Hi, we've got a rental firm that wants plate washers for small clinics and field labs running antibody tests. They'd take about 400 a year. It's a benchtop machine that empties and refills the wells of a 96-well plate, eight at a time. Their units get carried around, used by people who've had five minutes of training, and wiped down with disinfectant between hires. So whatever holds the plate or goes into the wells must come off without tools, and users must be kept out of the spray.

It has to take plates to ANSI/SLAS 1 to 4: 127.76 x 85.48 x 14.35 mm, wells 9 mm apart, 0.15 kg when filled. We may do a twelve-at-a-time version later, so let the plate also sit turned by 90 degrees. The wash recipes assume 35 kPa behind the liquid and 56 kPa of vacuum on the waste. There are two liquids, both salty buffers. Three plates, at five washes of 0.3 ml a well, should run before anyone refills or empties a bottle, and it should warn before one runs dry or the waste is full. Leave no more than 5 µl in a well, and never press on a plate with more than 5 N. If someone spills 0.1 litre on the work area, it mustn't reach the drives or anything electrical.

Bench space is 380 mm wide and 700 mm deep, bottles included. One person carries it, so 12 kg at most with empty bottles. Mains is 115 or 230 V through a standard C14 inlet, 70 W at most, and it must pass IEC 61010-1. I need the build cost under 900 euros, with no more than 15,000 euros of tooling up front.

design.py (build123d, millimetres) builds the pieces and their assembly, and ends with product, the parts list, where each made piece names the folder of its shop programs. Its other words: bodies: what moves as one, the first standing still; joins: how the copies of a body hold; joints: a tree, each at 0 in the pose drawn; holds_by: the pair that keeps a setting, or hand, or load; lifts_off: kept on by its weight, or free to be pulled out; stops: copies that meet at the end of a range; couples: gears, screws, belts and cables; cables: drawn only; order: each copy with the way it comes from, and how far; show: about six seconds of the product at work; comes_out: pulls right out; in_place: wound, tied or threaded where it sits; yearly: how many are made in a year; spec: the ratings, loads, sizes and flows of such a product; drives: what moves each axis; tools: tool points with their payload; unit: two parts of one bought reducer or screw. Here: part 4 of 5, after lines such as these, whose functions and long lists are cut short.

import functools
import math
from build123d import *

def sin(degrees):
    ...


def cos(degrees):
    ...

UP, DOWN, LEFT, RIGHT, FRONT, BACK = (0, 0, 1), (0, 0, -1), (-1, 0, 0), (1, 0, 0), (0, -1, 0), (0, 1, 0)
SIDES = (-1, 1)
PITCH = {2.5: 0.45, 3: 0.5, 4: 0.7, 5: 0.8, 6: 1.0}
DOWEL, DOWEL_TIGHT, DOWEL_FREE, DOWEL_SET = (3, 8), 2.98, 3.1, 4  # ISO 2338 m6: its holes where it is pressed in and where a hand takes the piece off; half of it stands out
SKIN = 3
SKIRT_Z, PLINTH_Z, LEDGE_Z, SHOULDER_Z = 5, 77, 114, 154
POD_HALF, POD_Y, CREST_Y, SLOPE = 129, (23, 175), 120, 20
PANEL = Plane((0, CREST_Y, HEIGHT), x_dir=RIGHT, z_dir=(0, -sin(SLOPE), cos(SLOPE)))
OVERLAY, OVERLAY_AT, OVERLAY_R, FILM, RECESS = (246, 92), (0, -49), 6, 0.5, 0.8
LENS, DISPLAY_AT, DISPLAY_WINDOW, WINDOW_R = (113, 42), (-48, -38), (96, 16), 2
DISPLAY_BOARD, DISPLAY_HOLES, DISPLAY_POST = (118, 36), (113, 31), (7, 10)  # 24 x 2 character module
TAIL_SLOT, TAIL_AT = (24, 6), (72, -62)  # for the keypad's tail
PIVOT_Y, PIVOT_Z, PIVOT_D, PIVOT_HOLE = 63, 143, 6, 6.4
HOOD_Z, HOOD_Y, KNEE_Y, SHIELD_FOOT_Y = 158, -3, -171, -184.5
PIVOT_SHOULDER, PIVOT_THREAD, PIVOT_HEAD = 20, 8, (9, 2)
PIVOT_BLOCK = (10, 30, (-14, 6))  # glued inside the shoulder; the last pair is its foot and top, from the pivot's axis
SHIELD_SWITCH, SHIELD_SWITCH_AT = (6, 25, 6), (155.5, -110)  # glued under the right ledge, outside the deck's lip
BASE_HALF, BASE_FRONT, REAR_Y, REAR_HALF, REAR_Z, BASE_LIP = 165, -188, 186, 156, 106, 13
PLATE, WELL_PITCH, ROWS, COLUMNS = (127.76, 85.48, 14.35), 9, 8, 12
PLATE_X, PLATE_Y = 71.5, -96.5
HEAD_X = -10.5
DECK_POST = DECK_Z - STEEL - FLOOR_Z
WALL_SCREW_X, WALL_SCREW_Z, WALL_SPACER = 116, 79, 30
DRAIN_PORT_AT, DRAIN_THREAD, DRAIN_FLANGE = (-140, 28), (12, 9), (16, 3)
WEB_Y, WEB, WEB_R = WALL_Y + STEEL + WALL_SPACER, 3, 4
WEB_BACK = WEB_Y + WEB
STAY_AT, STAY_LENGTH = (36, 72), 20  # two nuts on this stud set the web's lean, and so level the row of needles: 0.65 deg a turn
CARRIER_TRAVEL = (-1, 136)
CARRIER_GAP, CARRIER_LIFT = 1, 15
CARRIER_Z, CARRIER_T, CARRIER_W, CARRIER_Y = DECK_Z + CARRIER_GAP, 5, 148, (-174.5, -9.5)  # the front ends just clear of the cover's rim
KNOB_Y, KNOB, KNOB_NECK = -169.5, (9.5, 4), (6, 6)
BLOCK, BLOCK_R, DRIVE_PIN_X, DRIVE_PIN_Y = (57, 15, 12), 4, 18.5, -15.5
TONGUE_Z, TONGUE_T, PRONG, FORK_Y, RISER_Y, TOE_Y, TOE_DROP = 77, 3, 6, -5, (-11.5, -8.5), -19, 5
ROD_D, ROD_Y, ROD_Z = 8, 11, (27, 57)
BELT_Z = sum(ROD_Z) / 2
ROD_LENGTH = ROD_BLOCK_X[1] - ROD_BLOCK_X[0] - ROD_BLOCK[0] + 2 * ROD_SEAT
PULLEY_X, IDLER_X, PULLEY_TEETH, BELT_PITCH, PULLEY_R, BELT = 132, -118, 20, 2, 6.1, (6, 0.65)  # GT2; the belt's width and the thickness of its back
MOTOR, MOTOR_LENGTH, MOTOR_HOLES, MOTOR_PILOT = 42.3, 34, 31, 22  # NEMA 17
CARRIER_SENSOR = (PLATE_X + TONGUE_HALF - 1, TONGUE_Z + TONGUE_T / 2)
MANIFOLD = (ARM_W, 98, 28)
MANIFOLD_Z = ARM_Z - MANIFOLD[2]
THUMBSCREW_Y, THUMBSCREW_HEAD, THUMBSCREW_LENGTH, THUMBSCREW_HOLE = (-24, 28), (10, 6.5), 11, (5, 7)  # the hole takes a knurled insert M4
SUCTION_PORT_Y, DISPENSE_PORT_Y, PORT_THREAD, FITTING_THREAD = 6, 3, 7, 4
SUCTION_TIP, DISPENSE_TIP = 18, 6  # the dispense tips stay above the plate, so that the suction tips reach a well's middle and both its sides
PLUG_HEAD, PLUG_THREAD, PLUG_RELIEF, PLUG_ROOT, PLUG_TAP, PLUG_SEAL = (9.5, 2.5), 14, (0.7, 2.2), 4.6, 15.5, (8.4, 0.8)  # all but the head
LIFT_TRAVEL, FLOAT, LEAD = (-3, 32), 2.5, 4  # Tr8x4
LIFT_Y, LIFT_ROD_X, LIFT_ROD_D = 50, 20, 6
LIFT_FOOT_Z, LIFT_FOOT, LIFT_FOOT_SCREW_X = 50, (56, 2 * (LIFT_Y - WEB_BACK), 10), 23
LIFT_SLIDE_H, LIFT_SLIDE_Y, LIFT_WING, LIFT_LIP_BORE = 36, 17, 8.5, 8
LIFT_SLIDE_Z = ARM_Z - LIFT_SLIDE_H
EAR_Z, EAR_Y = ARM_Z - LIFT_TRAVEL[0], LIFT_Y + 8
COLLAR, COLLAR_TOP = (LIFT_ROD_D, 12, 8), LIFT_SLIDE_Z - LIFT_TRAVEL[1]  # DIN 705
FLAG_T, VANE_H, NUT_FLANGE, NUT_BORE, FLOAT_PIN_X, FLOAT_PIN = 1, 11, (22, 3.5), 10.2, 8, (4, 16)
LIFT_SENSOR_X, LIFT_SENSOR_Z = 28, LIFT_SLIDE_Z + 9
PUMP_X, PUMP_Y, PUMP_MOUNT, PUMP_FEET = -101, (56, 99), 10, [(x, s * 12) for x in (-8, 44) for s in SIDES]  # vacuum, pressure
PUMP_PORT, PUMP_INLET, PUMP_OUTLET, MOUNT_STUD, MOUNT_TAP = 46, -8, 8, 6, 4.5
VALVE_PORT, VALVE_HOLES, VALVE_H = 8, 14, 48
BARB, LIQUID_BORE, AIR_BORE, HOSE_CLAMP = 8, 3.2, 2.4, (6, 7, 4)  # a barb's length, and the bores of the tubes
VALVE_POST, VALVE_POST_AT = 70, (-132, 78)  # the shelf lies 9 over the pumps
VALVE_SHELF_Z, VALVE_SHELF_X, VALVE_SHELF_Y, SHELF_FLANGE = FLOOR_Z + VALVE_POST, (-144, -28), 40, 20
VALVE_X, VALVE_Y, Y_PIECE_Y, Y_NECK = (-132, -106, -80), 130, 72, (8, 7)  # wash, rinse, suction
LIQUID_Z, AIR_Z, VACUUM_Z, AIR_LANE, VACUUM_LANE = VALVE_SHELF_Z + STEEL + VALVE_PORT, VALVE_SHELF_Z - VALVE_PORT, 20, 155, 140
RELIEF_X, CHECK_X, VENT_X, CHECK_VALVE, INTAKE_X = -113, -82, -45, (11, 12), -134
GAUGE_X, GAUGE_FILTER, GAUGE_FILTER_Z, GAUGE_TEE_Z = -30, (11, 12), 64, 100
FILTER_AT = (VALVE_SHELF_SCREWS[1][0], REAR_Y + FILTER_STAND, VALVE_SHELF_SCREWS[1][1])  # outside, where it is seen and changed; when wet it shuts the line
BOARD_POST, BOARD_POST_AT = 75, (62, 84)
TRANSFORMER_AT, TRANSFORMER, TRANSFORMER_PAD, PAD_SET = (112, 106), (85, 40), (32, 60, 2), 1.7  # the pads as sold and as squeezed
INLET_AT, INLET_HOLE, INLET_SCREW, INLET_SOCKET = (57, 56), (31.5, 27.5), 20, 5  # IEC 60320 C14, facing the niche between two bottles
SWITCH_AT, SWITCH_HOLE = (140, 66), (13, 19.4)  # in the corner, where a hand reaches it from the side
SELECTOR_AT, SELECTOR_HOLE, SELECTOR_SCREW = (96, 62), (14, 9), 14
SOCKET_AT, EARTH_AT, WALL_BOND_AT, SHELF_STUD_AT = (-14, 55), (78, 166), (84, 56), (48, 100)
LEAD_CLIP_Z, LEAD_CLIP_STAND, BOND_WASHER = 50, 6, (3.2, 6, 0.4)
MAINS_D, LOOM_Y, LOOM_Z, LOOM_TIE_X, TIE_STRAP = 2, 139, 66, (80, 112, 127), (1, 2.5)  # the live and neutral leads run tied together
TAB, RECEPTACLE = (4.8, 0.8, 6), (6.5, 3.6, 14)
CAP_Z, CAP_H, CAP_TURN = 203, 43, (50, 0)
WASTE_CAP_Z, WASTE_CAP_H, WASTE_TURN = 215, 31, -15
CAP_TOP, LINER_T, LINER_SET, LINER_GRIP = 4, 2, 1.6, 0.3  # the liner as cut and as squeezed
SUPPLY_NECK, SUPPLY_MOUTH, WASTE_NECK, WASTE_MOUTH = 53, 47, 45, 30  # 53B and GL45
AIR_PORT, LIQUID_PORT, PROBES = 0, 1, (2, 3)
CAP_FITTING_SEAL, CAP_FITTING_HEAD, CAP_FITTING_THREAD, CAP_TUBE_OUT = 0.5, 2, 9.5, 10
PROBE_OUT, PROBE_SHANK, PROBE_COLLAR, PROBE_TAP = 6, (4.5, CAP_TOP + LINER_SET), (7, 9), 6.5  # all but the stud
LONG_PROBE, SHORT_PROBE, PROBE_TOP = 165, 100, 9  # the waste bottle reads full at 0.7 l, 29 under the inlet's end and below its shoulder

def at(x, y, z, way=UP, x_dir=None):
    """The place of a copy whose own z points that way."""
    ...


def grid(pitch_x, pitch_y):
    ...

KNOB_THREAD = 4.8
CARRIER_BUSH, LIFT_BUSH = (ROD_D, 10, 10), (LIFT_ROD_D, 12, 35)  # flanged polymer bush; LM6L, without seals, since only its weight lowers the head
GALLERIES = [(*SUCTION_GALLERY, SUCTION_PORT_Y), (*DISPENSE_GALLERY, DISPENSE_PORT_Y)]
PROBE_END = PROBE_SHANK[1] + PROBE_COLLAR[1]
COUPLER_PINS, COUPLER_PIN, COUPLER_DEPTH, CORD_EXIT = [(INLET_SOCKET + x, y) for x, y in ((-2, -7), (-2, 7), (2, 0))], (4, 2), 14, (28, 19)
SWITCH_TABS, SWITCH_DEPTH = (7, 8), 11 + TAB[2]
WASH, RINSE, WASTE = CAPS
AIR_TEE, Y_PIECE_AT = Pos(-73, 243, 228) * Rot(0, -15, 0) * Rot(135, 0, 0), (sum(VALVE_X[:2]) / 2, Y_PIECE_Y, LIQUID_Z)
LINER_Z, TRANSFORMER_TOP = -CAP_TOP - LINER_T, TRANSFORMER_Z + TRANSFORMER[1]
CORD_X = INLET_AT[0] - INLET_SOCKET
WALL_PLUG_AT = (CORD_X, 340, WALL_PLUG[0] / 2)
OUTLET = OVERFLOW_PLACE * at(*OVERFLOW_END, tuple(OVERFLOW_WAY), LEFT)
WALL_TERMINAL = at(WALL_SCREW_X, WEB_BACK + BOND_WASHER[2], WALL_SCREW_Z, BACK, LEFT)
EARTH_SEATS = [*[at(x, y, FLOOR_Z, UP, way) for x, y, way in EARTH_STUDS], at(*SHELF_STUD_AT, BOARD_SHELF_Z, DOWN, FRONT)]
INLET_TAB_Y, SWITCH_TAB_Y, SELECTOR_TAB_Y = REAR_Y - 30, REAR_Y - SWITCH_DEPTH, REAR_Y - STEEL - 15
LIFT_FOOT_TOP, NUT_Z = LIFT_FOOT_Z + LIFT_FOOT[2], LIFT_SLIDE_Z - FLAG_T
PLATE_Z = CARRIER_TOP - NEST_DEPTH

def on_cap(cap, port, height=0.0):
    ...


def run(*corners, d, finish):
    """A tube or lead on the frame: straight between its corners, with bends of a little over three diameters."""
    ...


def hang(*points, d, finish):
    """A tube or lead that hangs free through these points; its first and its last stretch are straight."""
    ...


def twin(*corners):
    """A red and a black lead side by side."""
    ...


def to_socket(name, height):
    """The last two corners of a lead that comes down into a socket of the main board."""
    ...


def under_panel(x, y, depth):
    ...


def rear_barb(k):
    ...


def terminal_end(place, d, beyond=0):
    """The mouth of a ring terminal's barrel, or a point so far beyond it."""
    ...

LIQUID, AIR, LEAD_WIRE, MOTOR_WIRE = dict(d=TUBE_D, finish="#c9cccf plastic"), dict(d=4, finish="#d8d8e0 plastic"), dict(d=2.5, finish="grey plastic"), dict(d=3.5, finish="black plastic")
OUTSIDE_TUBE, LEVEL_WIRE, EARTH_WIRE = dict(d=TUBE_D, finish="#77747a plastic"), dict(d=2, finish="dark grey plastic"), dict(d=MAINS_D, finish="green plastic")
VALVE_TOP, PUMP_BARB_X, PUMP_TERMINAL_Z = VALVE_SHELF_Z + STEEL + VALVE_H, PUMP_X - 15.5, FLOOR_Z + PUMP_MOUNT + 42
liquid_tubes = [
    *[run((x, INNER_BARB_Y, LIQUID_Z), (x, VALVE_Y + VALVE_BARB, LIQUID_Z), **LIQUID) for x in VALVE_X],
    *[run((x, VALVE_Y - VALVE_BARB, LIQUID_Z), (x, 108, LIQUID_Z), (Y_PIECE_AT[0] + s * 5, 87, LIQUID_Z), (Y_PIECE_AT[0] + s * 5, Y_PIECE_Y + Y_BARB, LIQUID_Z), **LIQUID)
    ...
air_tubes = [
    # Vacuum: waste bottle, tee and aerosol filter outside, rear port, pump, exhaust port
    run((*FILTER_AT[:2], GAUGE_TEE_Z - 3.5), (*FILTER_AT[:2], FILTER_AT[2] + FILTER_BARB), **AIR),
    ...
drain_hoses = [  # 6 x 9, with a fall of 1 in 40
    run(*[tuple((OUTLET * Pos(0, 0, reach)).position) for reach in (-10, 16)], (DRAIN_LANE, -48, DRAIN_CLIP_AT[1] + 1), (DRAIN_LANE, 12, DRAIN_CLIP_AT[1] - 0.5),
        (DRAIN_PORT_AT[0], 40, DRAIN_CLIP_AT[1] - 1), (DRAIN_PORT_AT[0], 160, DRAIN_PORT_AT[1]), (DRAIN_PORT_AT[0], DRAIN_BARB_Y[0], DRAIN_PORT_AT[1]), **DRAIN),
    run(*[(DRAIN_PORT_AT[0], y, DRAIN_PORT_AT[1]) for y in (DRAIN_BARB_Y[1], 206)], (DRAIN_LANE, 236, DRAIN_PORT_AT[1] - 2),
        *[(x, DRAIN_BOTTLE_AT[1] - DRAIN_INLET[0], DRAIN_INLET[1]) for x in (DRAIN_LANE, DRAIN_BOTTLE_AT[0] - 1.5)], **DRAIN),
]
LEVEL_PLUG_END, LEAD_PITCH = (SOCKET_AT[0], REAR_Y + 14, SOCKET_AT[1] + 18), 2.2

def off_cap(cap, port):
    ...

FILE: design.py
def off_tee(way):
    return [(AIR_TEE * Pos(Vector(way) * reach)).position for reach in (3.5, 3 + BARB)]


def down_onto(x, y, z):
    return (x, y, z + BARB), (x, y, z)


def level_leads(cap, lane, twist, *points):
    """The pair of wires from a cap's probes, side by side through these points, to their lane in the level plug."""
    starts = [[Vector(terminal_end(at(*on_cap(cap, a), UP, BACK), 3, beyond)) for beyond in (0, 2)] for a in PROBES]
    middle = [(starts[0][0] + starts[1][0]) / 2, *map(Vector, points), *[Vector(p) + Vector(RIGHT) * lane * LEAD_PITCH for p in down_onto(*LEVEL_PLUG_END)]]
    across = [Vector(BACK)] * 2
    for a, b in reversed(list(zip(middle, middle[2:-1]))):
        way = (b - a).normalized()
        across.insert(0, (across[0] - way * across[0].dot(way)).normalized())
    return [hang(*start, *[p + side * (s * LEAD_PITCH / 2) for p, side in zip(middle[1:], across)], **LEVEL_WIRE) for start, s in zip(starts, (twist, -twist))]


# Behind the console each tube and lead hangs in a loop, so that a supply cap lifts 200 and the waste cap 120, clear of their bottles, with all still connected
bottle_tubes = [
    hang(*off_cap(WASH, LIQUID_PORT), (-67, 245, 236), (-47, 230, 237), (-22, 213, 216), (-12, 208, 179), (-39, 228, 107), (-43, 236, 84), (-61, 216, 52), (-71, 193, 84),
         (-72, 199, 108), (-84, 206, 129), *down_onto(*rear_barb(0)), **OUTSIDE_TUBE),
    hang(*off_cap(RINSE, LIQUID_PORT), (11, 217, 239), (4, 192, 224), (0, 184, 199), (13, 204, 114), (17, 205, 90), (-17, 211, 46), (-46, 229, 77), (-51, 229, 102),
         (-61, 219, 128), (-83, 204, 137), *down_onto(*rear_barb(1)), **OUTSIDE_TUBE),
    hang(*off_cap(WASTE, LIQUID_PORT), (91, 239, 250), (77, 217, 247), (76, 193, 232), (92, 183, 178), (87, 192, 150), (36, 195, 126), (12, 193, 132), (-13, 192, 141),
         (-63, 194, 136), *down_onto(*rear_barb(2)), **OUTSIDE_TUBE),
    hang(*off_cap(WASTE, AIR_PORT), (89, 244, 243), (79, 219, 242), (84, 193, 212), (104, 189, 175), (105, 192, 135), (66, 195, 109), (16, 195, 125), (-31, 199, 138),
         *down_onto(*FILTER_AT[:2], GAUGE_TEE_Z + 3.5), **AIR),
    hang(*off_cap(WASH, AIR_PORT), *reversed(off_tee(LEFT)), **AIR),
    hang(*off_tee(RIGHT), (-48, 252, 236), (-51, 287, 218), (-56, 301, 210), (-43, 321, 200), (-23, 304, 202), (-23, 288, 212), (-23, 274, 222), (-16, 259, 228),
         *reversed(off_cap(RINSE, AIR_PORT)), **AIR),
    hang(*off_tee(UP), (-48, 222, 204), (-23, 208, 172), (-18, 205, 149), (-35, 205, 63), (-19, 203, 40), (18, 207, 40), (38, 221, 86), (27, 208, 118), *down_onto(*rear_barb(3)), **AIR),
    *level_leads(WASH, 0, 1, (-95, 287, 214), (-62, 288, 212), (-41, 269, 208), (-22, 239, 197), (15, 200, 91), (23, 199, 83), (19, 202, 34), (6, 192, 76), (8, 191, 87)),
    *level_leads(RINSE, 1, -1, (8, 279, 224), (8, 269, 225), (0, 237, 214), (-6, 210, 169), (10, 207, 133), (46, 218, 63), (14, 207, 27), (3, 189, 77), (5, 190, 87)),
    *level_leads(WASTE, -1, 1, (79, 268, 233), (80, 261, 234), (73, 219, 244), (69, 211, 238), (83, 202, 186), (104, 200, 134), (99, 202, 123), (8, 198, 115), (-2, 198, 110)),
]
INLET_LEAD_Y, SWITCH_LEAD_Y = (y + TAB[2] - RECEPTACLE[2] for y in (INLET_TAB_Y, SWITCH_TAB_Y))
SWITCH_IN_Z, SWITCH_OUT_Z = (SWITCH_AT[1] - s * SWITCH_TABS[1] / 2 for s in SIDES)
LOOM_IN_Z, LOOM_OUT_Z = (LOOM_Z - s * MAINS_D / 2 for s in SIDES)
POLES = [(s, SWITCH_AT[0] + s * SWITCH_TABS[0] / 2, LOOM_Y - s * MAINS_D / 2, colour) for s, colour in zip(SIDES, ("brown plastic", "blue plastic"))]
INLET_EARTH, WALL_EARTH, SHELF_EARTH, SHELF_TERMINAL = EARTH_SEATS
CORD_D, LEAD_CLIP_Y = 6.5, WEB_BACK + LEAD_CLIP_STAND
mains_wires = [
    run((CORD_X, REAR_Y + CORD_EXIT[1], INLET_AT[1] - CORD_EXIT[0]), (CORD_X, REAR_Y + CORD_EXIT[1], CORD_D / 2), (CORD_X, 296, CORD_D / 2),
        (CORD_X, WALL_PLUG_AT[1] - 10, WALL_PLUG_AT[2]), WALL_PLUG_AT, d=CORD_D, finish="black plastic"),
    # Earth: inlet to floor, floor to wall, floor to board shelf; all lie far inboard of the cover's blocks
    run((CORD_X, INLET_LEAD_Y, INLET_AT[1]), (CORD_X, 126, INLET_AT[1]), (CORD_X, 126, 30), terminal_end(INLET_EARTH, 4, 12), terminal_end(INLET_EARTH, 4), **EARTH_WIRE),
    run(terminal_end(WALL_EARTH, 4), terminal_end(WALL_EARTH, 4, 9.5), (WALL_BOND_AT[0], LEAD_CLIP_Y, 66), terminal_end(WALL_TERMINAL, 3, 11), terminal_end(WALL_TERMINAL, 3), **EARTH_WIRE),
    run(terminal_end(SHELF_EARTH, 4), terminal_end(SHELF_EARTH, 4, 12), (SHELF_STUD_AT[0] + 14, 66, 46), terminal_end(SHELF_TERMINAL, 4, 14), terminal_end(SHELF_TERMINAL, 4), **EARTH_WIRE),
    # Live and neutral: inlet to switch, and switch to the selector's solder lugs; the ties hold a lead that comes off by its neighbours
    *[run((CORD_X, INLET_LEAD_Y, INLET_AT[1] - 7 * s), (CORD_X, y, INLET_AT[1] - 7 * s), (LOOM_TIE_X[0] - 8, y, LOOM_IN_Z), *[(tie, y, LOOM_IN_Z) for tie in LOOM_TIE_X],
          (x, y, LOOM_IN_Z), (x, SWITCH_LEAD_Y - 5, SWITCH_IN_Z), (x, SWITCH_LEAD_Y, SWITCH_IN_Z), d=MAINS_D, finish=colour) for s, x, y, colour in POLES],
    *[run((x, SWITCH_LEAD_Y, SWITCH_OUT_Z), (x, SWITCH_LEAD_Y - 5, SWITCH_OUT_Z), (x, y, LOOM_OUT_Z), (SELECTOR_AT[0] - 7 * s, y, LOOM_OUT_Z),
          (SELECTOR_AT[0] - 7 * s, SELECTOR_TAB_Y, SELECTOR_AT[1] + 3.5), d=MAINS_D, finish=colour) for s, x, y, colour in POLES],
    run((SELECTOR_AT[0], SELECTOR_TAB_Y, SELECTOR_AT[1] - 3.5), (SELECTOR_AT[0], 155, SELECTOR_AT[1] - 3.5), (SELECTOR_AT[0], 155, 30),
        (TRANSFORMER_AT[0] - TRANSFORMER[0] / 2 * cos(45), TRANSFORMER_AT[1] + TRANSFORMER[0] / 2 * sin(45), 30), d=4, finish="black plastic"),
]
board_wires = [
    run((TRANSFORMER_AT[0], TRANSFORMER_AT[1] - 35.5, TRANSFORMER_TOP), (TRANSFORMER_AT[0], 70.5, 112), *to_socket("transformer", 112), d=3, finish="yellow plastic"),
    run((PULLEY_X, WEB_BACK + MOTOR_LENGTH - 5, BELT_Z + MOTOR / 2 + 5), (PULLEY_X, WEB_BACK + MOTOR_LENGTH - 5, 120), *to_socket("carrier motor", 120), **MOTOR_WIRE),
    run((HEAD_X, LIFT_Y + MOTOR / 2 + 5, LIFT_FOOT_Z - MOTOR_LENGTH + 5), (HEAD_X, 90, LIFT_FOOT_Z - MOTOR_LENGTH + 5), (HEAD_X, 90, 108), (30, 74, 116), *to_socket("lift motor", 116), **MOTOR_WIRE),
    run((CARRIER_SENSOR[0] + 3.2, WEB_Y - 7, CARRIER_SENSOR[1] + 4.3), (106, WEB_Y - 7, CARRIER_SENSOR[1] + 4.3), (106, WEB_Y - 7, 112), (106, 42, 112), *to_socket("carrier home", 112), **LEAD_WIRE),
    run((HEAD_X + LIFT_SENSOR_X + 4.3, WEB_BACK + 7, LIFT_SENSOR_Z + 3.2), (HEAD_X + LIFT_SENSOR_X + 4.3, WEB_BACK + 7, 126), *to_socket("lift home", 126), **LEAD_WIRE),
    {**LEAD_WIRE, "through": [["head", [HEAD_X + 4.3, LIFT_Y + LIFT_SLIDE_Y + 7, LIFT_SENSOR_Z + 3.2], UP], ["head", [HEAD_X + 24, 83, 145], (1, 0.3, 0)],
                              ["frame", to_socket("float", 115)[0], DOWN], ["frame", to_socket("float", 115)[1], DOWN]]},
    *twin((PUMP_X + 51, PUMP_Y[0], PUMP_TERMINAL_Z), (PUMP_X + 51, PUMP_Y[0], 70), (PUMP_X + 51, 84, 70), (-33, 84, 70), (-33, 84, 112), *to_socket("vacuum pump", 112)),
    *twin((PUMP_X + 51, PUMP_Y[1], PUMP_TERMINAL_Z), (PUMP_X + 51, PUMP_Y[1], 70), (-33, PUMP_Y[1], 70), (-33, PUMP_Y[1], 116), *to_socket("pressure pump", 116)),
    *[lead for x, z, name in zip(VALVE_X, (143, 139, 135), ("wash valve", "rinse valve", "suction valve")) for lead in twin((x, VALVE_Y, VALVE_TOP), (x, VALVE_Y, z), *to_socket(name, z))],
    *twin((VENT_X, AIR_LANE, VALVE_SHELF_Z - VALVE_H), (VENT_X, AIR_LANE, 19), (-20, 147, 19), (-20, 147, 112), *to_socket("vent valve", 112)),
    run((SOCKET_AT[0], REAR_Y - 14, SOCKET_AT[1]), (SOCKET_AT[0], 162, SOCKET_AT[1]), (SOCKET_AT[0], 162, 114), *to_socket("levels", 114), d=3, finish="grey plastic"),
    # These three have a loop, so that the cover lifts clear before they are unplugged.
    run(*[(x, y, PLINTH_Z - SKIN - SHIELD_SWITCH[2] / 2) for x, y in ((SHIELD_SWITCH_AT[0], SHIELD_SWITCH_AT[1] + SHIELD_SWITCH[1] / 2), (SHIELD_SWITCH_AT[0], -80), (158.5, -50), (158.5, 36))],
        (138, 84, 120), (138, 128, 120), (103, 128, 120), *to_socket("shield", 120), **LEAD_WIRE),
    run(under_panel(DISPLAY_AT[0] + 40, DISPLAY_AT[1], SKIN + DISPLAY_POST[1] + 7.6), under_panel(DISPLAY_AT[0] + 40, DISPLAY_AT[1], 32), (-95, 100, 147), (-95, 160, 160),
        *to_socket("display", 160), d=3, finish="grey plastic"),
    run(under_panel(*TAIL_AT, RECESS + 12), under_panel(*TAIL_AT, 32), (122, 75, 140), (122, 125, 140), (50, 120, 145), (50, 150, 145), *to_socket("keypad", 145), d=3, finish="grey plastic"),
]


# ---------------------------------------------------------------- the product


def copies(name, *numbers):
    """Copies 1 to n of a piece, or those from one number to another."""
    first, last = numbers if len(numbers) == 2 else (1, numbers[0])
    return [f"{name}-{k}" for k in range(first, last + 1)]


def put(names, way, travel):
    return {"put": [names] if isinstance(names, str) else names, "from": list(way), "travel": travel}


def first(*names):
    return {"put": list(names)}


def group(name, *steps):
    return {"group": name, "steps": list(steps)}


def thread(male, d, start, end, pitch=None):
    return {"male": male, "d": d, "pitch": pitch or PITCH[d], "from": list(start), "to": list(end)}


def made(folder, material, finish, **more):
    return {"folder": folder, "material": material, "finish": finish, **more}


def bought(name, finish, material, grams, **more):
    return {"bought": name, "finish": finish, "material": material, "grams": grams, **more}


def standard(name, *pieces, finish="stainless steel"):
    return {piece: {"bought": name, "finish": finish} for piece in pieces}


def spacer_threads(length):
    return [thread(False, 3, (0, 0, 0), (0, 0, 10)), thread(False, 3, (0, 0, length), (0, 0, length - 10))]


def shield_opening():
    """The angle at which the hood's rear edge comes to lie on the pod, well past upright."""
    y, z = HOOD_Y - PIVOT_Y, HOOD_Z - PIVOT_Z
    depth = -PANEL.to_local_coords(Vector(0, PIVOT_Y, PIVOT_Z)).Z
    return round(math.degrees(math.atan2(z, y) - math.asin(depth / math.hypot(y, z))) - SLOPE - 0.1, 1)


def column(k):
    """The carrier's travel that puts this column of wells under the needles."""
    return PLATE_X + (k - (COLUMNS + 1) / 2) * WELL_PITCH - HEAD_X


WELL_STROKE = MANIFOLD_Z - SUCTION_TIP - (PLATE_Z + 3.5 + 0.5)  # the suction tips stop 0.5 above the wells' bottoms
BLACK, WHITE, ALUMINIUM, STAINLESS, ACETAL = "#16171b plastic", "#f1efe8 plastic", "aluminium 6061-T6", "stainless steel 304", "acetal (POM)"
MOTOR_THREADS = [thread(False, 3, (x, y, 0), (x, y, -5.5)) for x, y in grid(MOTOR_HOLES, MOTOR_HOLES)]
VALVE_THREADS = [thread(False, 3, (s * VALVE_HOLES / 2, 0, 0), (s * VALVE_HOLES / 2, 0, 6)) for s in SIDES]
PORT_THREADS, CAP_FITTING_THREADS = [thread(True, 8, (0, 0, 0), (0, 0, -9), 1)], [thread(True, 6, (0, 0, 0), (0, 0, -CAP_FITTING_THREAD))]
CARRIER_MOTOR = "stepper motor NEMA 17 x 34, 1.8 deg, 0.6 A, 0.22 N m, D shaft 5"
LIFT_MOTOR = "stepper motor NEMA 17 x 34, 1.8 deg, 0.6 A, 0.22 N m, with lead screw Tr8x4 and brass nut"
IDLER, LEVEL_CONNECTOR = "GT2 idler 20 teeth with stainless ball bearings, bore 5", "circular connector 12 mm, 6 poles, panel socket and angled plug"
CORD_SET = "mains cord 3 x 0.75, 250 V 10 A, angled C13 connector and earthed plug"
INTO_PANEL, OUT_OF_PANEL = tuple(-PANEL.z_dir), tuple(PANEL.z_dir)


def earth_steps(k, way):
    return [put(f"{name}-{k}", way, 15) for name in ("Earth terminal", "Earth washer", "Earth nut")]

def cap_steps(k, cap, liner_name, probes, *more):
    pair = (2 * k - 1, 2 * k)
    return group(f"cap {k}", first(cap), put(liner_name, DOWN, CAP_H), put([f"Air fitting-{k}", f"Liquid fitting-{k}"], UP, 25), put(copies("Fitting nut", *pair), DOWN, CAP_H),
                 put(copies("Probe head", *pair), DOWN, CAP_H + 10), put(copies("Probe terminal", *pair), UP, 10), put(copies("Terminal nut", *pair), UP, 10), put(probes, DOWN, CAP_H), *more)


product = {
    "name": "Microplate washer, 8 channels",
    "yearly": 400,
    "pieces": {
        "Cover": made("cover", "ABS V0", BLACK),
        "Cover block": made("cover_block", "ABS", BLACK),
        "Pivot block": made("pivot_block", "ABS", BLACK, threads=[thread(False, 4, (0, 0, 0), (1 - PIVOT_BLOCK[0], 0, 0))]),
        "Display post": made("display_post", "ABS", BLACK),
        "Overlay": made("overlay", "PET", "#34406b plastic"),
        "Display lens": made("display_lens", "PET", "clear"),
        "Shield hood": made("shield_hood", "PETG", "clear"),
        "Shield cheek": made("shield_cheek", "PETG", "clear"),
        "Shield pivot": made("shield_pivot", "stainless steel 303", "stainless steel", threads=[thread(True, 4, (0, 0, -1.4), (0, 0, -PIVOT_THREAD))]),
        "Base pan": made("base_pan", "steel DC01", "black paint"),
        "Deck": made("deck", STAINLESS, "stainless steel"),
        "Overflow pipe": made("overflow_pipe", STAINLESS, "stainless steel"),
        "Wall": made("wall", STAINLESS, "stainless steel"),
        "Trough": made("trough", "PVC", WHITE),
        "Guard": made("guard", "steel DC01", "black paint"),
        "Drive bracket": made("drive_bracket", "aluminium 5052-H32", "black anodised"),
        "Valve shelf": made("valve_shelf", "galvanised steel DX51D", "zinc steel"),
        "Board shelf": made("board_shelf", "galvanised steel DX51D", "zinc steel"),
        "Partition": made("partition", "galvanised steel DX51D", "zinc steel"),
        "Drip hood": made("drip_hood", STAINLESS, "stainless steel"),
        "Rod block": made("rod_block", ALUMINIUM, "aluminium"),
        "Carrier slide": made("carrier_slide", ALUMINIUM, "aluminium"),
        "Belt clamp": made("belt_clamp", ALUMINIUM, "aluminium"),
        "Drive tongue": made("drive_tongue", ALUMINIUM, "aluminium"),
        "Drive pin": made("drive_pin", "stainless steel 303", "stainless steel"),
        "Carrier": made("carrier", ALUMINIUM, "black anodised", threads=[thread(False, 3, (0, KNOB_Y - PLATE_Y, 0), (0, KNOB_Y - PLATE_Y, -CARRIER_T))]),
        "Carrier block": made("carrier_block", ACETAL, WHITE),
        "Carrier knob": made("carrier_knob", "stainless steel 303", "stainless steel", threads=[thread(True, 3, (0, 0, -1.4), (0, 0, -KNOB_THREAD))]),
        "Glide": made("glide", ACETAL, WHITE),
        "Lift foot": made("lift_foot", ALUMINIUM, "aluminium"),
        "Lift slide": made("lift_slide", ALUMINIUM, "aluminium"),
        "Lift flag": made("lift_flag", STAINLESS, "stainless steel"),
        "Arm": made("arm", ALUMINIUM, "aluminium"),
        "Thumbscrew": made("thumbscrew", "stainless steel 303", "stainless steel", threads=[thread(True, 4, (0, 0, -1.4), (0, 0, -THUMBSCREW_LENGTH))]),
        "Manifold": made("manifold", "PVC", WHITE,
                         threads=[thread(False, 6, (x, s * (MANIFOLD[1] / 2 - PLUG_SEAL[1]), z), (x, s * (MANIFOLD[1] / 2 - PLUG_TAP), z)) for s in SIDES for x, z, _ in GALLERIES]),
        "Gallery plug": made("gallery_plug", ACETAL, WHITE, threads=[thread(True, 6, (0, 0, -PLUG_RELIEF[1]), (0, 0, -PLUG_THREAD))]),
        "Suction needle": made("suction_needle", "stainless steel 316", "stainless steel"),
        "Dispense needle": made("dispense_needle", "stainless steel 316", "stainless steel"),
        "Supply liner": made("supply_liner", "silicone", "white silicone"),
        "Waste liner": made("waste_liner", "silicone", "white silicone"),
        "Dip tube": made("dip_tube", "silicone", "white silicone"),
        "Inlet tube": made("inlet_tube", "silicone", "white silicone"),
        "Probe head": made("probe_head", "stainless steel 316", "stainless steel",
                           threads=[thread(True, 3, (0, 0, -1.4), (0, 0, -PROBE_OUT)), thread(False, 3, (0, 0, PROBE_END), (0, 0, PROBE_END - PROBE_TAP))]),
        "Main board": made("main_board", "FR4", "green plastic"),
        "Keypad": bought("membrane keypad 4 x 4 with metal domes, self-adhesive", "#24242a plastic", "PET", 9),
        "Display": bought("LCD module 24 x 2 characters, 5 V", "#7d8c7c plastic", "glass", 55),
        "Carrier stator": bought(CARRIER_MOTOR, "blackened steel", "steel", 175, threads=MOTOR_THREADS),
        "Carrier rotor": bought(CARRIER_MOTOR, "steel", "steel", 55),
        "Lift stator": bought(LIFT_MOTOR, "blackened steel", "steel", 175, threads=MOTOR_THREADS),
        "Lift rotor": bought(LIFT_MOTOR, "stainless steel", "steel", 80),
        "Lift nut": bought(LIFT_MOTOR, "brass", "brass", 12, threads=[thread(False, 3, (s * FLOAT_PIN_X, 0, 0), (s * FLOAT_PIN_X, 0, -NUT_FLANGE[1])) for s in SIDES]),
        "Pulley": bought("GT2 pulley 20 teeth, bore 5", "aluminium", "aluminium", 6, threads=[thread(False, 3, (8, 0, -8), (2.5, 0, -8))]),
        "Idler wheel": bought(IDLER, "aluminium", "aluminium", 3),
        "Idler sleeve": bought(IDLER, "stainless steel", "stainless steel", 2),
        "Idler spacer": bought("round spacer 5.2 x 10 x 8", "aluminium", "aluminium", 1.2),
        "Belt": bought("GT2 timing belt 540 x 6, closed", "black rubber", "rubber CR", 5),
        "Carrier rod": bought("ground shaft 8 h6 x 211, hardened stainless", "stainless steel", "stainless steel", 83),
        "Lift rod": bought("ground shaft 6 h6 x 89, hardened stainless, one end tapped M3", "stainless steel", "stainless steel", 19,
                           threads=[thread(False, 3, (0, 0, EAR_Z - LIFT_FOOT_Z), (0, 0, EAR_Z - LIFT_FOOT_Z - 8))]),
        "Carrier bush": bought("polymer plain bush 8 x 10 x 10 with flange 15 x 1", "#d9c66a plastic", "PA6", 0.5),
        "Lift bush": bought("linear ball bushing LM6L, 6 x 12 x 35, without seals", "stainless steel", "stainless steel", 16),
        "Stop collar": bought("set collar DIN 705 A, 6 x 12 x 8, stainless", "stainless steel", "stainless steel", 5,
                              threads=[thread(False, 4, (COLLAR[1] / 2, 0, COLLAR[2] / 2), (COLLAR[0] / 2, 0, COLLAR[2] / 2))]),
        "Float pin": bought("shoulder screw 4 x 16, M3", "stainless steel", "stainless steel", 2.5, threads=[thread(True, 3, (0, 0, 0), (0, 0, -4))]),
        "Optical switch": bought("slotted optical switch 5 V, slot 5, with leads", "black plastic", "PC", 2),
        "Shield switch": bought("potted reed switch 25 x 6 x 6, normally open, with lead", "black plastic", "PA6", 3),
        "Shield magnet": bought("potted magnet 25 x 6 x 4, lets the reed switch open by a gap of 15", "black plastic", "PA6", 2),
        "Head fitting": bought("hose barb M5 with captive sealing ring, for 3.2 bore, nylon", "#e4e6e8 plastic", "PA6", 0.4, threads=[thread(True, 5, (0, 0, 0), (0, 0, -FITTING_THREAD))]),
        "Grommet": bought("rubber grommet 6 x 9.5 x 1.5", "black rubber", "rubber EPDM", 0.6),
        "Pump": bought("diaphragm air pump 24 V 10 W, 6 l/min, -70 to +100 kPa, starts under load", "dark grey plastic", "PA6-GF30", 290,
                       threads=[thread(False, 3, (x, y, 0), (x, y, MOUNT_STUD + 1)) for x, y in PUMP_FEET]),
        "Pump mount": bought("rubber mount 10 x 10, M3 male and female", "black rubber", "rubber NR", 2.5,
                             threads=[thread(True, 3, (0, 0, PUMP_MOUNT), (0, 0, PUMP_MOUNT + MOUNT_STUD)), thread(False, 3, (0, 0, 0), (0, 0, MOUNT_TAP))]),
        "Liquid valve": bought("2/2 solenoid isolation valve 24 V 3 W, normally closed, EPDM", "black plastic", "PP", 85, threads=VALVE_THREADS),
        "Vent valve": bought("3/2 solenoid valve 24 V 3 W, vents when off", "black plastic", "PP", 85, threads=VALVE_THREADS),
        "Liquid port": bought("bulkhead elbow M8x1 for 3.2 bore, nylon", "white plastic", "PA6", 2, threads=PORT_THREADS),
        "Air port": bought("bulkhead elbow M8x1 for 2.4 bore, nylon", "white plastic", "PA6", 2, threads=PORT_THREADS),
        "Liquid fitting": bought("bulkhead barb M6 with captive EPDM sealing ring, for 3.2 bore at both ends, stainless 316", "stainless steel", "stainless steel 316", 3, threads=CAP_FITTING_THREADS),
        "Air fitting": bought("bulkhead barb M6 with captive EPDM sealing ring, for 2.4 bore, stainless 316", "stainless steel", "stainless steel 316", 2.5, threads=CAP_FITTING_THREADS),
        "Port nut": bought("nylon panel nut M8x1", "white plastic", "PA6", 0.5, threads=[thread(False, 8, (0, 0, 0), (0, 0, 4), 1)]),
        "Y piece": bought("barbed Y connector for 3.2 bore", "white plastic", "PP", 0.8),
        "Tee": bought("barbed tee for 2.4 bore", "#d8d8e0 plastic", "PP", 0.3),
        "Aerosol filter": bought("in-line hydrophobic filter 0.2 um", "white plastic", "PP", 7),
        "Gauge filter": bought("in-line hydrophobic transducer protector 0.2 um", "white plastic", "PP", 1.5),
        "Check valve": bought("in-line check valve, 3 kPa", "white plastic", "PP", 1.5),
        "Relief valve": bought("in-line spring relief valve, opens at 45 kPa, 10 l/min", "white plastic", "PP", 3),
        "Intake filter": bought("porous polyethylene air filter 10 x 12 with barb", "white plastic", "HDPE", 0.6),
        "Hose clamp": bought("one-ear hose clamp 7, stainless", "stainless steel", "stainless steel", 0.5),
        "Corner seal": bought("neutral-cure silicone sealant", "grey silicone", "silicone", 0.2),
        "Wall seal": bought("neutral-cure silicone sealant", "grey silicone", "silicone", 6),
        "Drain port": bought("bulkhead union M12x1 for 6 bore, nylon", "white plastic", "PA6", 2, threads=[thread(True, DRAIN_THREAD[0], (0, 0, 0), (0, 0, -DRAIN_THREAD[1]), 1)]),
        "Drain nut": bought("nylon panel nut M12x1", "white plastic", "PA6", 0.6, threads=[thread(False, DRAIN_THREAD[0], (0, 0, 0), (0, 0, 4), 1)]),
        "Drain clamp": bought("one-ear hose clamp 9.6 to 11.3, stainless", "stainless steel", "stainless steel", 0.9),
        "Drain clip": bought("snap-in stand-off clip for 9, self-adhesive, nylon", "white plastic", "PA6", 3),
        "Drain bottle": bought("flat drain bottle 0.2 l with barb for 6 bore and vented cap", "#e6e6e8 plastic", "HDPE", 40),
        "Gauge clip": bought("snap-in stand-off clip for 11, self-adhesive, nylon", "white plastic", "PA6", 0.8),
        "Lead clip": bought("snap-in wire clip for 2, self-adhesive, nylon", "white plastic", "PA6", 0.7),
        "Loom tie": bought("cable tie 2.5, nylon", "white plastic", "PA6", 0.1),
        "Bundle tie": bought("cable tie 2.5, nylon, black", "black plastic", "PA6", 0.2),
        "Probe sleeve": bought("heat-shrink sleeve 4:1, 8 to 2, polyolefin, shrinks at 110 C", "white plastic", "LDPE", 0.4),
        "Filter clip": bought("snap-in clip for 22, screw fixing, nylon", "white plastic", "PA6", 1.5),
        "Valve clip": bought("snap-in clip for 11, self-adhesive, nylon", "white plastic", "PA6", 0.6),
        "Y clip": bought("snap-in clip for 8, self-adhesive, nylon", "white plastic", "PA6", 0.4),
        "Pressure transducer": bought("pressure transducer 5 V, -100 to +100 kPa, with barb", "black plastic", "PPS-GF40", 2),
        "Transformer": bought("toroidal transformer 2 x 115 V to 18 V, 80 VA, with thermal fuse", "dark grey plastic", "steel", 1100),
        "Transformer pad": bought("neoprene pad 60 x 32 x 2 for a toroid", "black rubber", "rubber CR", 5),
        "Transformer spacer": bought("round spacer 5.2 x 10 x 40", "aluminium", "aluminium", 6),
        "Dished washer": bought("dished steel washer 60 for a toroid", "zinc steel", "steel", 27),
        "Mains inlet": bought("IEC C14 inlet 250 V with drawer for two fuses 5 x 20 T1A", "black plastic", "PA6 V0", 25),
        "Mains switch": bought("two-pole rocker switch 250 V 6 A, snap-in, splash-proof", "black plastic", "PA6 V0", 6),
        "Mains plug": bought(CORD_SET, "black plastic", "PVC", 25),
        "Wall plug": bought(CORD_SET, "black plastic", "PVC", 45),
        "Voltage selector": bought("voltage selector switch 115/230 V", "black plastic", "PA6 V0", 9,
                                   threads=[thread(False, 3, (s * SELECTOR_SCREW, 0, 0), (s * SELECTOR_SCREW, 0, -2.5)) for s in SIDES]),
        "Level socket": bought(LEVEL_CONNECTOR, "nickel", "brass", 7, threads=[thread(True, 12, (0, 0, 0), (0, 0, -10), 1), thread(True, 12, (0, 0, 2), (0, 0, 7), 1)]),
        "Level plug": bought(LEVEL_CONNECTOR, "black plastic", "PA6", 10, threads=[thread(False, 12, (0, 0, 2.5), (0, 0, 7), 1)]),
        "Earth terminal": bought("insulated ring terminal M4", "red plastic", "copper", 0.8),
        "Earth washer": bought("toothed lock washer DIN 6797 M4", "stainless steel", "stainless steel", 0.1),
        "Wall earth terminal": bought("insulated ring terminal M3", "red plastic", "copper", 0.6),
        "Wall earth washer": bought("toothed lock washer DIN 6797 M3", "stainless steel", "stainless steel", 0.05),
        "Bond washer": bought("toothed lock washer DIN 6797 M3", "stainless steel", "stainless steel", 0.05),
        "Receptacle": bought("fully insulated push-on receptacle 4.8 x 0.8", "red plastic", "brass", 0.6),
        "Probe terminal": bought("insulated ring terminal M3", "#8c2f2a plastic", "copper", 0.6),
        "Deck post": bought("hexagon spacer M3 x 55, female both ends", "nickel", "brass", 11, threads=spacer_threads(DECK_POST)),
        "Wall spacer": bought("hexagon spacer M3 x 30, female both ends", "nickel", "brass", 5.5, threads=spacer_threads(WALL_SPACER)),
        "Board post": bought("hexagon spacer M3 x 75, female both ends", "nickel", "brass", 15, threads=spacer_threads(BOARD_POST)),
        "Valve post": bought("hexagon spacer M3 x 70, female both ends", "nickel", "brass", 14, threads=spacer_threads(VALVE_POST)),
        "Deck screw": bought("self-sealing flat undercut-head screw M3 x 8, head 5.6 x 1.3 with a captive silicone ring, A2", "stainless steel", "stainless steel", 0.5,
                             threads=[thread(True, 3, (0, 0, -1.3), (0, 0, -8))]),
        "Supply bottle": bought("heavy-duty bottle 1 l, neck 53B", "#e6e6e8 plastic", "HDPE", 110,
                                threads=[thread(True, SUPPLY_NECK, (0, 0, CAP_Z - CAP_TOP - LINER_SET), (0, 0, CAP_Z - 30), 5)]),
        "Supply cap": bought("screw cap 53B with four ports", WHITE, "PP", 33, threads=[thread(False, SUPPLY_NECK, (0, 0, -CAP_TOP), (0, 0, -CAP_H), 5)]),
        "Strainer": bought("porous polyethylene inlet filter 10 x 12 with barb", "white plastic", "HDPE", 0.6),
        "Waste bottle": bought("laboratory bottle 1 l, GL45, vacuum proof", "clear", "glass", 490,
                               threads=[thread(True, WASTE_NECK, (0, 0, WASTE_CAP_Z - CAP_TOP - LINER_SET), (0, 0, WASTE_CAP_Z - 26), 4)]),
        "Waste cap": bought("screw cap GL45 with four ports", WHITE, "PP", 19, threads=[thread(False, WASTE_NECK, (0, 0, -CAP_TOP), (0, 0, -WASTE_CAP_H), 4)]),
        "Microplate": bought("96-well plate, ANSI/SLAS", "#b9bbae plastic", "PS", 40, prop=True),
        **standard("ISO7045 M3x5", "Pump screw", "Selector screw", "Guard screw"),
        **standard("ISO7045 M3x6", "Home switch screw", "Valve screw", "Partition screw", "Board screw", "Support screw"),
        **standard("ISO7045 M3x8", "Post screw", "Float switch screw", "Inlet screw", "Shelf screw"),
        **standard("ISO7045 M4x8", "Bracket screw"),
        **standard("ISO7045 M4x10", "Cover screw"),
        **standard("ISO7045 M2.5x8", "Display screw"),
        **standard("ISO4762 M3x6", "Carrier motor screw"),
        **standard("ISO4762 M3x8", "Spacer screw", "Lift rod screw"),
        **standard("ISO4762 M3x14", "Lift motor screw"),
        **standard("ISO4762 M3x35", "Clamp screw"),
        **standard("ISO4762 M4x10", "Rod block screw"),
        **standard("ISO4762 M5x30", "Idler screw"),
        **standard("ISO7380 M3x8", "Wall screw"),
        **standard("ISO7380 M4x10", "Lift foot screw"),
        **standard("ISO7380 M5x50", "Transformer screw"),
        **standard("ISO7380 M4x12", "Arm screw"),
        **standard("ISO10642 M3x12", "Block screw"),
        **standard("ISO2338 3x8", "Tongue dowel", "Block dowel", "Arm dowel"),
        **standard("ISO4026 M4x5", "Rod set screw"),
        **standard("ISO4026 M4x4", "Collar screw"),
        **standard("ISO4026 M3x5", "Pulley set screw"),
        **standard("ISO4032 M3", "Terminal nut"),
        **standard("ISO4032 M4", "Earth nut", "Stay nut"),
        **standard("ISO7040 M5", "Idler nut", "Transformer nut"),
        **standard("ISO4035 M6", "Fitting nut"),
        **standard("ISO4035 M12x1", "Socket nut"),
        **standard("ISO7089 M5", "Idler washer"),
        **standard("NYLON M6", "Pivot washer", finish="white plastic"),
        **standard("CLINCH M3", "Shelf nut", "Inlet nut", "Partition nut", finish="zinc steel"),
        **standard("CLINCH M4", "Bracket nut", finish="zinc steel"),
        **standard("STANDOFF M3x10", "Board standoff", finish="zinc steel"),
        **standard("STUD M4x12", "Earth stud", finish="zinc steel"),
        **standard(f"STUD M4x{STAY_LENGTH}", "Stay stud", finish="zinc steel"),
        **standard("INSERT M4x8", "Cover insert", finish="brass"),
        **standard("INSERT M4x6", "Manifold insert", finish="brass"),
        **standard("ORING 6x1", "Plug seal", finish="white silicone"),
        **standard("FOOT 20x7", "Foot", finish="black rubber"),
        **standard(f"ROD M3x{LONG_PROBE}", "Long probe"),
        **standard(f"ROD M3x{SHORT_PROBE}", "Short probe"),
    },
    "bodies": {
        "frame": ["Base pan-1"],
        "carrier": ["Carrier slide-1", "Belt clamp-1", "Drive tongue-1", *copies("Carrier bush", 4), *copies("Clamp screw", 2), *copies("Tongue dowel", 2), *copies("Drive pin", 2)],
        "tray": ["Carrier-1", "Carrier block-1", "Carrier knob-1", "Microplate-1", *copies("Block screw", 2), *copies("Block dowel", 2), *copies("Glide", 4)],
        "carrier rotor": ["Carrier rotor-1", "Pulley-1", "Pulley set screw-1"],
        "idler": ["Idler wheel-1"],
        "lift rotor": ["Lift rotor-1"],
        "nut": ["Lift nut-1", "Lift flag-1", *copies("Float pin", 2)],
        "head": ["Lift slide-1", "Arm-1", "Manifold-1", "Optical switch-3", *copies("Float switch screw", 2), *copies("Lift bush", 2), *copies("Arm screw", 2), *copies("Thumbscrew", 2),
                 *copies("Gallery plug", 4), *copies("Plug seal", 4), *copies("Suction needle", ROWS), *copies("Dispense needle", ROWS), *copies("Head fitting", 2), *copies("Manifold insert", 2),
                 *copies("Arm dowel", 4)],
        "shield": ["Shield hood-1", *copies("Shield cheek", 2), "Shield magnet-1"],
    },
    # The screws of both drives and of the pumps, the carrier's knob, the probes and the shield's pivots also get a thread locker (cyanoacrylate in the ABS), which is not listed
    "joins": [
        *[[name, "Base pan-1", "glue"] for name in copies("Foot", 4)],
        *[[name, "Base pan-1", "press"] for name in copies("Earth stud", 3) + copies("Inlet nut", 2)],
        *[[name, "Base pan-1", "glue"] for name in ("Drain clip-1", "Gauge clip-1")],
        *[[name, "Cover-1", "glue"] for name in ["Overlay-1", "Display lens-1", "Keypad-1", *copies("Cover block", 4), *copies("Pivot block", 2), *copies("Display post", 4)]],
        *[[a, b, "press"] for a, b in zip(copies("Cover insert", 4), copies("Cover block", 4))],  # melted in hot
        *[[name, "Shield hood-1", "glue"] for name in copies("Shield cheek", 2)],
        ["Shield switch-1", "Cover-1", "glue"], ["Shield magnet-1", "Shield cheek-2", "glue"],
        *[[name, "Wall-1", "snap"] for name in copies("Grommet", 2)],
        *[[name, "Drive bracket-1", "press"] for name in [*copies("Bracket nut", 3), "Stay stud-1"]],
        *[[name, "Partition-1", "press"] for name in copies("Partition nut", 3)],
        *[[name, "Valve shelf-1", "press"] for name in copies("Shelf nut", 2)],
        *[[name, "Board shelf-1", "press"] for name in [*copies("Shelf nut", 3, 4), *copies("Board standoff", 4), "Earth stud-4"]],
        *[[name, "Main board-1", "solder"] for name in copies("Pressure transducer", 2)],
        *[[name, "Carrier slide-1", "press"] for name in copies("Carrier bush", 4) + copies("Tongue dowel", 2)],
        *[[name, "Drive tongue-1", "press"] for name in copies("Drive pin", 2)],
        *[[name, "Arm-1", "press"] for name in copies("Arm dowel", 4)],
        *[[name, "Carrier-1", "press"] for name in copies("Glide", 4) + copies("Block dowel", 2)],
        *[[name, "Lift slide-1", "glue"] for name in copies("Lift bush", 2)],
        *[[name, "Manifold-1", "glue"] for name in copies("Suction needle", ROWS) + copies("Dispense needle", ROWS)],
        *[[name, "Manifold-1", "press"] for name in copies("Manifold insert", 2)],
        ["Trough-1", "Deck-1", "glue"],  # bedded in sealant and drawn up by its screws
        *[[name, "Deck-1", "glue"] for name in copies("Corner seal", 4)],
        ["Wall seal-1", "Deck-1", "glue"], ["Wall seal-1", "Wall-1", "glue"],
        ["Overflow pipe-1", "Deck-1", "weld"],  # TIG, all round, from below
        ["Lead clip-1", "Drive bracket-1", "glue"], ["Gauge filter-1", "Gauge clip-1", "snap"],
        *[[name, "Mains inlet-1", "press"] for name in copies("Receptacle", 3)],
        *[[name, "Mains switch-1", "press"] for name in copies("Receptacle", 4, 7)],
        *[[f"Probe sleeve-{k}", f"Short probe-{k}", "press"] for k in (1, 2)],  # shrunk on
        *[[name, "Valve shelf-1", "glue"] for name in [*copies("Valve clip", 2), "Y clip-1"]],
        ["Relief valve-1", "Valve clip-1", "snap"], ["Check valve-1", "Valve clip-2", "snap"], ["Y piece-1", "Y clip-1", "clamp"], ["Aerosol filter-1", "Filter clip-1", "snap"],
        ["Mains switch-1", "Base pan-1", "snap"], ["Mains plug-1", "Mains inlet-1", "press"],  # its contacts grip the pins
        *[[f"Dip tube-{k}", f"{end}-{k}", "press"] for end in ("Liquid fitting", "Strainer") for k in (1, 2)],  # pushed over the barbs
        ["Inlet tube-1", "Liquid fitting-3", "press"],
        ["Microplate-1", "Carrier-1", "rests"],
    ],
    "joints": [
        {"name": "carrier", "type": "slide", "on": "frame", "moves": "carrier", "at": [PLATE_X, ROD_Y, ROD_Z[1]], "axis": LEFT, "range": CARRIER_TRAVEL},
        {"name": "tray", "type": "slide", "on": "carrier", "moves": "tray", "at": [PLATE_X + DRIVE_PIN_X, DRIVE_PIN_Y, TONGUE_Z], "axis": UP, "range": [0, CARRIER_LIFT],
         "lifts_off": True, "comes_out": True},
        {"name": "carrier rotor", "type": "hinge", "on": "frame", "moves": "carrier rotor", "at": [PULLEY_X, ROD_Y, BELT_Z], "axis": FRONT},
        {"name": "idler", "type": "hinge", "on": "frame", "moves": "idler", "at": [IDLER_X, ROD_Y, BELT_Z], "axis": FRONT},
        {"name": "lift", "type": "slide", "on": "frame", "moves": "nut", "at": [HEAD_X, LIFT_Y, NUT_Z], "axis": DOWN, "range": LIFT_TRAVEL},
        {"name": "lift rotor", "type": "hinge", "on": "frame", "moves": "lift rotor", "at": [HEAD_X, LIFT_Y, LIFT_FOOT_Z], "axis": UP},
        {"name": "float", "type": "slide", "on": "nut", "moves": "head", "at": [HEAD_X, LIFT_Y, LIFT_SLIDE_Z], "axis": UP, "range": [0, FLOAT], "holds_by": "load"},
        {"name": "shield", "type": "hinge", "on": "frame", "moves": "shield", "at": [0, PIVOT_Y, PIVOT_Z], "axis": LEFT, "range": [0, shield_opening()]},
    ],
    "stops": [
        {"joint": "carrier", "at": CARRIER_TRAVEL[0], "between": ["Carrier bush-3", "Rod block-2"]},
        {"joint": "carrier", "at": CARRIER_TRAVEL[1], "between": ["Carrier bush-1", "Rod block-1"]},
        {"joint": "tray", "at": 0, "between": ["Glide-1", "Deck-1"]},
        {"joint": "lift", "at": LIFT_TRAVEL[0], "between": ["Lift slide-1", "Drive bracket-1"]},
        {"joint": "lift", "at": LIFT_TRAVEL[1], "between": ["Lift slide-1", "Stop collar-1"]},
        {"joint": "float", "at": 0, "between": ["Lift slide-1", "Lift flag-1"]},
        {"joint": "float", "at": FLOAT, "between": ["Lift slide-1", "Float pin-1"]},
        {"joint": "shield", "at": 0, "between": ["Shield cheek-1", "Cover-1"]},
        {"joint": "shield", "at": shield_opening(), "between": ["Shield hood-1", "Cover-1"]},
    ],
    "couples": [
        {"follows": "carrier rotor", "drive": "carrier", "ratio": 360 / (PULLEY_TEETH * BELT_PITCH), "between": ["Pulley-1", "Belt clamp-1"], "belt": "Belt-1"},
        {"follows": "idler", "drive": "carrier rotor", "between": ["Idler wheel-1", "Pulley-1"], "belt": "Belt-1"},
        {"follows": "lift rotor", "drive": "lift", "ratio": 360 / LEAD, "between": ["Lift rotor-1", "Lift nut-1"], "unit": True},
    ],
    # 0.22 N m of holding torque, half of it at speed: 17 N on the pulley's 6.37 radius; on the lead screw the current is turned down.
    "drives": [
        {"joint": "carrier", "by": ["Carrier stator-1", "Carrier rotor-1"], "rated": 15, "peak": 30, "speed": 80},
        {"joint": "lift", "by": ["Lift stator-1", "Lift rotor-1"], "rated": 30, "peak": 60, "speed": 25},
    ],
    "tools": [
        {"on": "Carrier-1", "at": [PLATE_X, PLATE_Y, PLATE_Z], "payload_kg": 0.15},
        {"on": "Manifold-1", "at": [HEAD_X, PLATE_Y, MANIFOLD_Z - SUCTION_TIP], "payload_kg": 0.01},
    ],
    # Rails:  mains 115 or 230 V, 0.7 A at most: inlet with fuses, two-pole switch, selector, transformer; its earth goes to a stud on the base pan,
    #         from two more studs by leads to the wall and to the board shelf, from the shelf by two screws with toothed washers to the drip hood,
    #         and through masked seats to the deck's posts, the partition and the transformer's bolt. Each is tested to 0.1 ohm.
    #         18 V AC, 3.3 A of the transformer's 4.4: socket "transformer", time-lag fuse T5A in clips, bridge and 2 x 2200 uF.
    #         24 V DC (29 V unloaded on high mains), 2 A at most: both steppers, both pumps, four valves, all behind one 5 A relay on the main board.
    #         Its coil holds itself through the shield switch, socket "shield", so it drops out when the shield is lifted. Only a key press draws it in again:
    #         the controller passes that on through a capacitor, as a single pulse, and so can't hold the relay in. It also reads the switch.
    #         5 V DC, 0.2 A: step-down converter on the main board; controller, clock, display, switches and transducers.
    # Loads:  carrier motor and lift motor, 0.6 A a phase at most: one A4988 each (2 A), sockets "carrier motor" and "lift motor"; no brakes or encoders.
    #         vacuum pump and pressure pump, 0.42 A, 2.1 A at the start: one 12 A MOSFET, diode and resettable fuse each, sockets of those names.
    #         wash, rinse, suction and vent valve, 0.13 A: one 1.2 A MOSFET and diode each, likewise.
    #         The pumps' plugs are JST XH (2.5 pitch, 3 A) and the valves' JST PH (2.0 pitch, 2 A), so that neither goes into the other's socket.
    # Inputs: optical switches to sockets "carrier home", "lift home" and "float"; the six probes, fed with AC, through the rear connector to "levels";
    #         both transducers on the board; keypad and display to their sockets. The mains switch or a lifted shield stops all drives; the liquid valves shut and the air is vented.
    #         Whatever the controller does, the relief valve holds the bottles to 45 kPa.
    #         The vacuum is read on the bottle's side of the aerosol filter, so a wet or clogged filter reads low and stops the run before any dispense.
    #         The reading must also dip each time the suction valve opens; if it stands still, the gauge filter is wet, and the run stops too.
    "cables": liquid_tubes + air_tubes + drain_hoses + bottle_tubes + mains_wires + board_wires,
    "order": [
        first("Base pan-1"),
        put(copies("Inlet nut", 2), FRONT, 10), put(copies("Earth stud", 3), DOWN, 15), put(copies("Foot", 4), DOWN, 10), *earth_steps(1, UP),
        put("Mains inlet-1", BACK, 35), put(copies("Inlet screw", 2), BACK, 12), put("Mains switch-1", BACK, 25),
        put("Voltage selector-1", FRONT, 10), put(copies("Selector screw", 2), BACK, 10), put(copies("Receptacle", 7), FRONT, 8),
        put(["Level socket-1", "Level plug-1"], BACK, 20), put("Socket nut-1", FRONT, 20),
        put(copies("Liquid port", 3) + copies("Air port", 4), BACK, 22), put(copies("Port nut", 7), FRONT, 22), put(copies("Hose clamp", 3), FRONT, 10),
        put("Drain port-1", BACK, 22), put("Drain nut-1", FRONT, 22), put("Drain clamp-2", FRONT, 10), put("Drain clip-1", UP, 20),
        put("Transformer pad-1", UP, 110), put("Transformer-1", UP, 110), put("Transformer screw-1", DOWN, 55), put("Transformer spacer-1", UP, 60), put("Transformer pad-2", UP, 60),
        put("Dished washer-1", UP, 60), put("Transformer nut-1", UP, 12), {"put": copies("Loom tie", 3), "in_place": "tied"},
        group("partition", first("Partition-1"), put(copies("Partition nut", 2), UP, 6), put("Partition nut-3", FRONT, 6)),
        put("@partition", UP, 100), put(copies("Partition screw", 2), DOWN, 10), put("Bond washer-3", BACK, 10), put("Partition screw-3", BACK, 10),
        *[step for k in (2, 1) for step in (group(f"pump {k}", first(f"Pump-{k}"), put(copies("Pump mount", 4 * k - 3, 4 * k), DOWN, 8)), put(f"@pump {k}", UP, 100))],
        put(copies("Pump screw", 8), DOWN, 10), put("Intake filter-1", UP, 50),
        put(["Board post-1", "Valve post-1"], UP, 100), put(copies("Support screw", 2), DOWN, 10),
        group("valves", first("Valve shelf-1"), put(copies("Shelf nut", 2), FRONT, 10), put(copies("Liquid valve", 3), UP, 10), put(copies("Valve screw", 6), DOWN, 10),
              put("Vent valve-1", DOWN, 10), put(copies("Valve screw", 7, 8), UP, 10), put(copies("Valve clip", 2), DOWN, 10), put(["Relief valve-1", "Check valve-1"], DOWN, 15),
              put("Y clip-1", UP, 10), put("Y piece-1", BACK, 16)),
        {"put": ["@valves"], "path": [[0, -20, 0], [0, 0, 80]]}, put("Shelf screw-1", BACK, 12), put("Filter clip-1", BACK, 30), put("Shelf screw-2", BACK, 35), put("Support screw-4", UP, 12),
        put(copies("Hose clamp", 4, 6) + copies("Hose clamp", 10, 11), BACK, 9), put([*copies("Hose clamp", 7, 9), "Hose clamp-12"], FRONT, 9),
        put("Aerosol filter-1", BACK, 30), put("Gauge clip-1", BACK, 20), put("Gauge filter-1", BACK, 20), put("Tee-1", UP, 10), put("Tee-2", FRONT, 10),
        group("board shelf", first("Board shelf-1"), put(copies("Shelf nut", 3, 4), FRONT, 5), put(copies("Board standoff", 4), DOWN, 14), put("Earth stud-4", UP, 15), *earth_steps(4, DOWN)),
        put("@board shelf", UP, 30), put("Drip hood-1", BACK, 20), put(copies("Bond washer", 2), BACK, 10), put(copies("Shelf screw", 3, 4), BACK, 12), put("Support screw-3", UP, 10),
        *earth_steps(3, UP),
        group("board", first("Main board-1"), put(copies("Pressure transducer", 2), UP, 10)),
        put("@board", UP, 30), put(copies("Board screw", 4), UP, 10),
        group("lift slide", first("Lift slide-1"), put(copies("Lift bush", 2), UP, LIFT_BUSH[2] + 2),
              put("Optical switch-3", BACK, 10), put(copies("Float switch screw", 2), BACK, 12)),
        group("lift", first("Lift foot-1"), put(["Lift stator-1", "Lift rotor-1", "Lift nut-1"], DOWN, 75), put(copies("Lift motor screw", 4), UP, 18),
              put(copies("Lift rod", 2), UP, 15), put(copies("Stop collar", 2), UP, 85), put("Collar screw-1", LEFT, 8), put("Collar screw-2", RIGHT, 8),
              put("Lift flag-1", UP, 40), put("@lift slide", UP, 40), put(copies("Float pin", 2), UP, 40)),
        # Rods, slide and blocks are put together first, so that the rods align the blocks before these are screwed on.
        group("guide", first("Carrier slide-1"), put(copies("Carrier bush", 2), LEFT, 15), put(copies("Carrier bush", 3, 4), RIGHT, 15), put(copies("Carrier rod", 2), LEFT, ROD_LENGTH),
              put("Rod block-1", LEFT, 15), put("Rod block-2", RIGHT, 15), put(copies("Rod set screw", 4), FRONT, 8)),
        group("wall", first("Wall-1"), put(copies("Grommet", 2), FRONT, 10)),
        group("tongue", first("Drive tongue-1"), put(copies("Drive pin", 2), UP, 10)),
        group("drive", first("Drive bracket-1"), put(copies("Bracket nut", 3), UP, 6), put("Stay stud-1", FRONT, 25), put("Stay nut-1", BACK, 18),
              put("Optical switch-2", BACK, 10), put(copies("Home switch screw", 3, 4), BACK, 10),
              put("@lift", BACK, 50), put(copies("Lift foot screw", 2), FRONT, 14), put(copies("Lift rod screw", 2), UP, 12),
              put("Optical switch-1", FRONT, 10), put(copies("Home switch screw", 2), FRONT, 10),
              put("@guide", FRONT, 30), put(copies("Rod block screw", 4), BACK, 14),
              put(["Carrier stator-1", "Carrier rotor-1"], BACK, 30), put(copies("Carrier motor screw", 4), FRONT, 10),
              put("Pulley-1", FRONT, 25), put("Pulley set screw-1", UP, 8),
              put("Idler spacer-1", FRONT, 10), put(["Idler wheel-1", "Idler sleeve-1"], FRONT, 10), put("Idler screw-1", FRONT, 35), put("Idler washer-1", BACK, 12), put("Idler nut-1", BACK, 12),
              {"put": ["Belt-1"], "in_place": "wound"},  # a closed belt, slipped over the flanges while the idler is slack
              put("Belt clamp-1", FRONT, 20), put("Guard-1", FRONT, 30), put(copies("Guard screw", 2), FRONT, 10),
              put(copies("Wall spacer", 2), FRONT, 10), put("Wall earth washer-1", BACK, 10), put("Wall earth terminal-1", BACK, 10),
              put(copies("Spacer screw", 2), BACK, 12), put("Lead clip-1", BACK, 10),
              put("@wall", FRONT, 30), put(copies("Wall screw", 2), FRONT, 12),
              put("@tongue", FRONT, 35), put(copies("Tongue dowel", 2), UP, 12), put(copies("Clamp screw", 2), UP, 40)),
        put(copies("Deck post", 4), UP, 20), put(copies("Post screw", 4), DOWN, 12),
        group("deck", first("Deck-1"), put("Overflow pipe-1", DOWN, 10), {"put": copies("Corner seal", 4), "in_place": "poured"}, put("Trough-1", DOWN, 10), put(copies("Deck screw", 3, 4), UP, 12),
              put("Drain clamp-1", Plane(OUTLET).z_dir, 12)),
        put("@deck", UP, 70), put(copies("Deck screw", 2), UP, 12),
        put("@drive", UP, 130), put(copies("Bracket screw", 3), DOWN, 12), put("Stay nut-2", BACK, 14), *earth_steps(2, UP),
        group("arm", first("Arm-1"), put(copies("Arm dowel", 4), DOWN, 10)),
        {"put": ["@arm"], "path": [[0, 0, DOWEL_SET + 0.5], [0, -220, 0]]}, put(copies("Arm screw", 2), UP, 18),
        group("manifold", first("Manifold-1"), put(copies("Manifold insert", 2), UP, 10), put(copies("Suction needle", ROWS) + copies("Dispense needle", ROWS), DOWN, 16),
              put(copies("Plug seal", 2), FRONT, 5), put(copies("Plug seal", 3, 4), BACK, 5), put(copies("Gallery plug", 2), FRONT, 18), put(copies("Gallery plug", 3, 4), BACK, 18),
              put(copies("Head fitting", 2), LEFT, 8)),
        {"put": ["@manifold"], "path": [[0, 0, -DOWEL_SET - 0.5], [0, -110, 0]]}, put(copies("Thumbscrew", 2), UP, 15),
        {"put": ["Wall seal-1"], "in_place": "poured"},  # once the needles are levelled
        *[group(f"cover block {k}", first(f"Cover block-{k}"), put(f"Cover insert-{k}", DOWN, 10)) for k in range(1, 5)],
        group("cover", first("Cover-1"), *[put(f"@cover block {k}", RIGHT if k < 3 else LEFT, 20) for k in range(1, 5)],
              put("Pivot block-1", RIGHT, 20), put("Pivot block-2", LEFT, 20), put("Shield switch-1", DOWN, 20), put(copies("Display post", 4), INTO_PANEL, 20), put("Display-1", INTO_PANEL, 20),
              put(copies("Display screw", 4), INTO_PANEL, 12), *[put(name, OUT_OF_PANEL, 20) for name in ("Display lens-1", "Keypad-1", "Overlay-1")]),
        put("@cover", UP, 160), put(copies("Cover screw", 4), DOWN, 14),
        group("tray", first("Carrier-1"), put(copies("Glide", 4), DOWN, 6), put("Carrier knob-1", UP, 8), put(copies("Block dowel", 2), UP, 10), put("Carrier block-1", UP, 10),
              put(copies("Block screw", 2), DOWN, 16)),
        {"put": ["@tray"], "path": [[0, 0, CARRIER_LIFT], [0, -200, 0]]}, put("Microplate-1", UP, 30),
        group("shield", first("Shield hood-1"), put("Shield cheek-1", LEFT, 15), put("Shield cheek-2", RIGHT, 15), put("Shield magnet-1", LEFT, 20)),
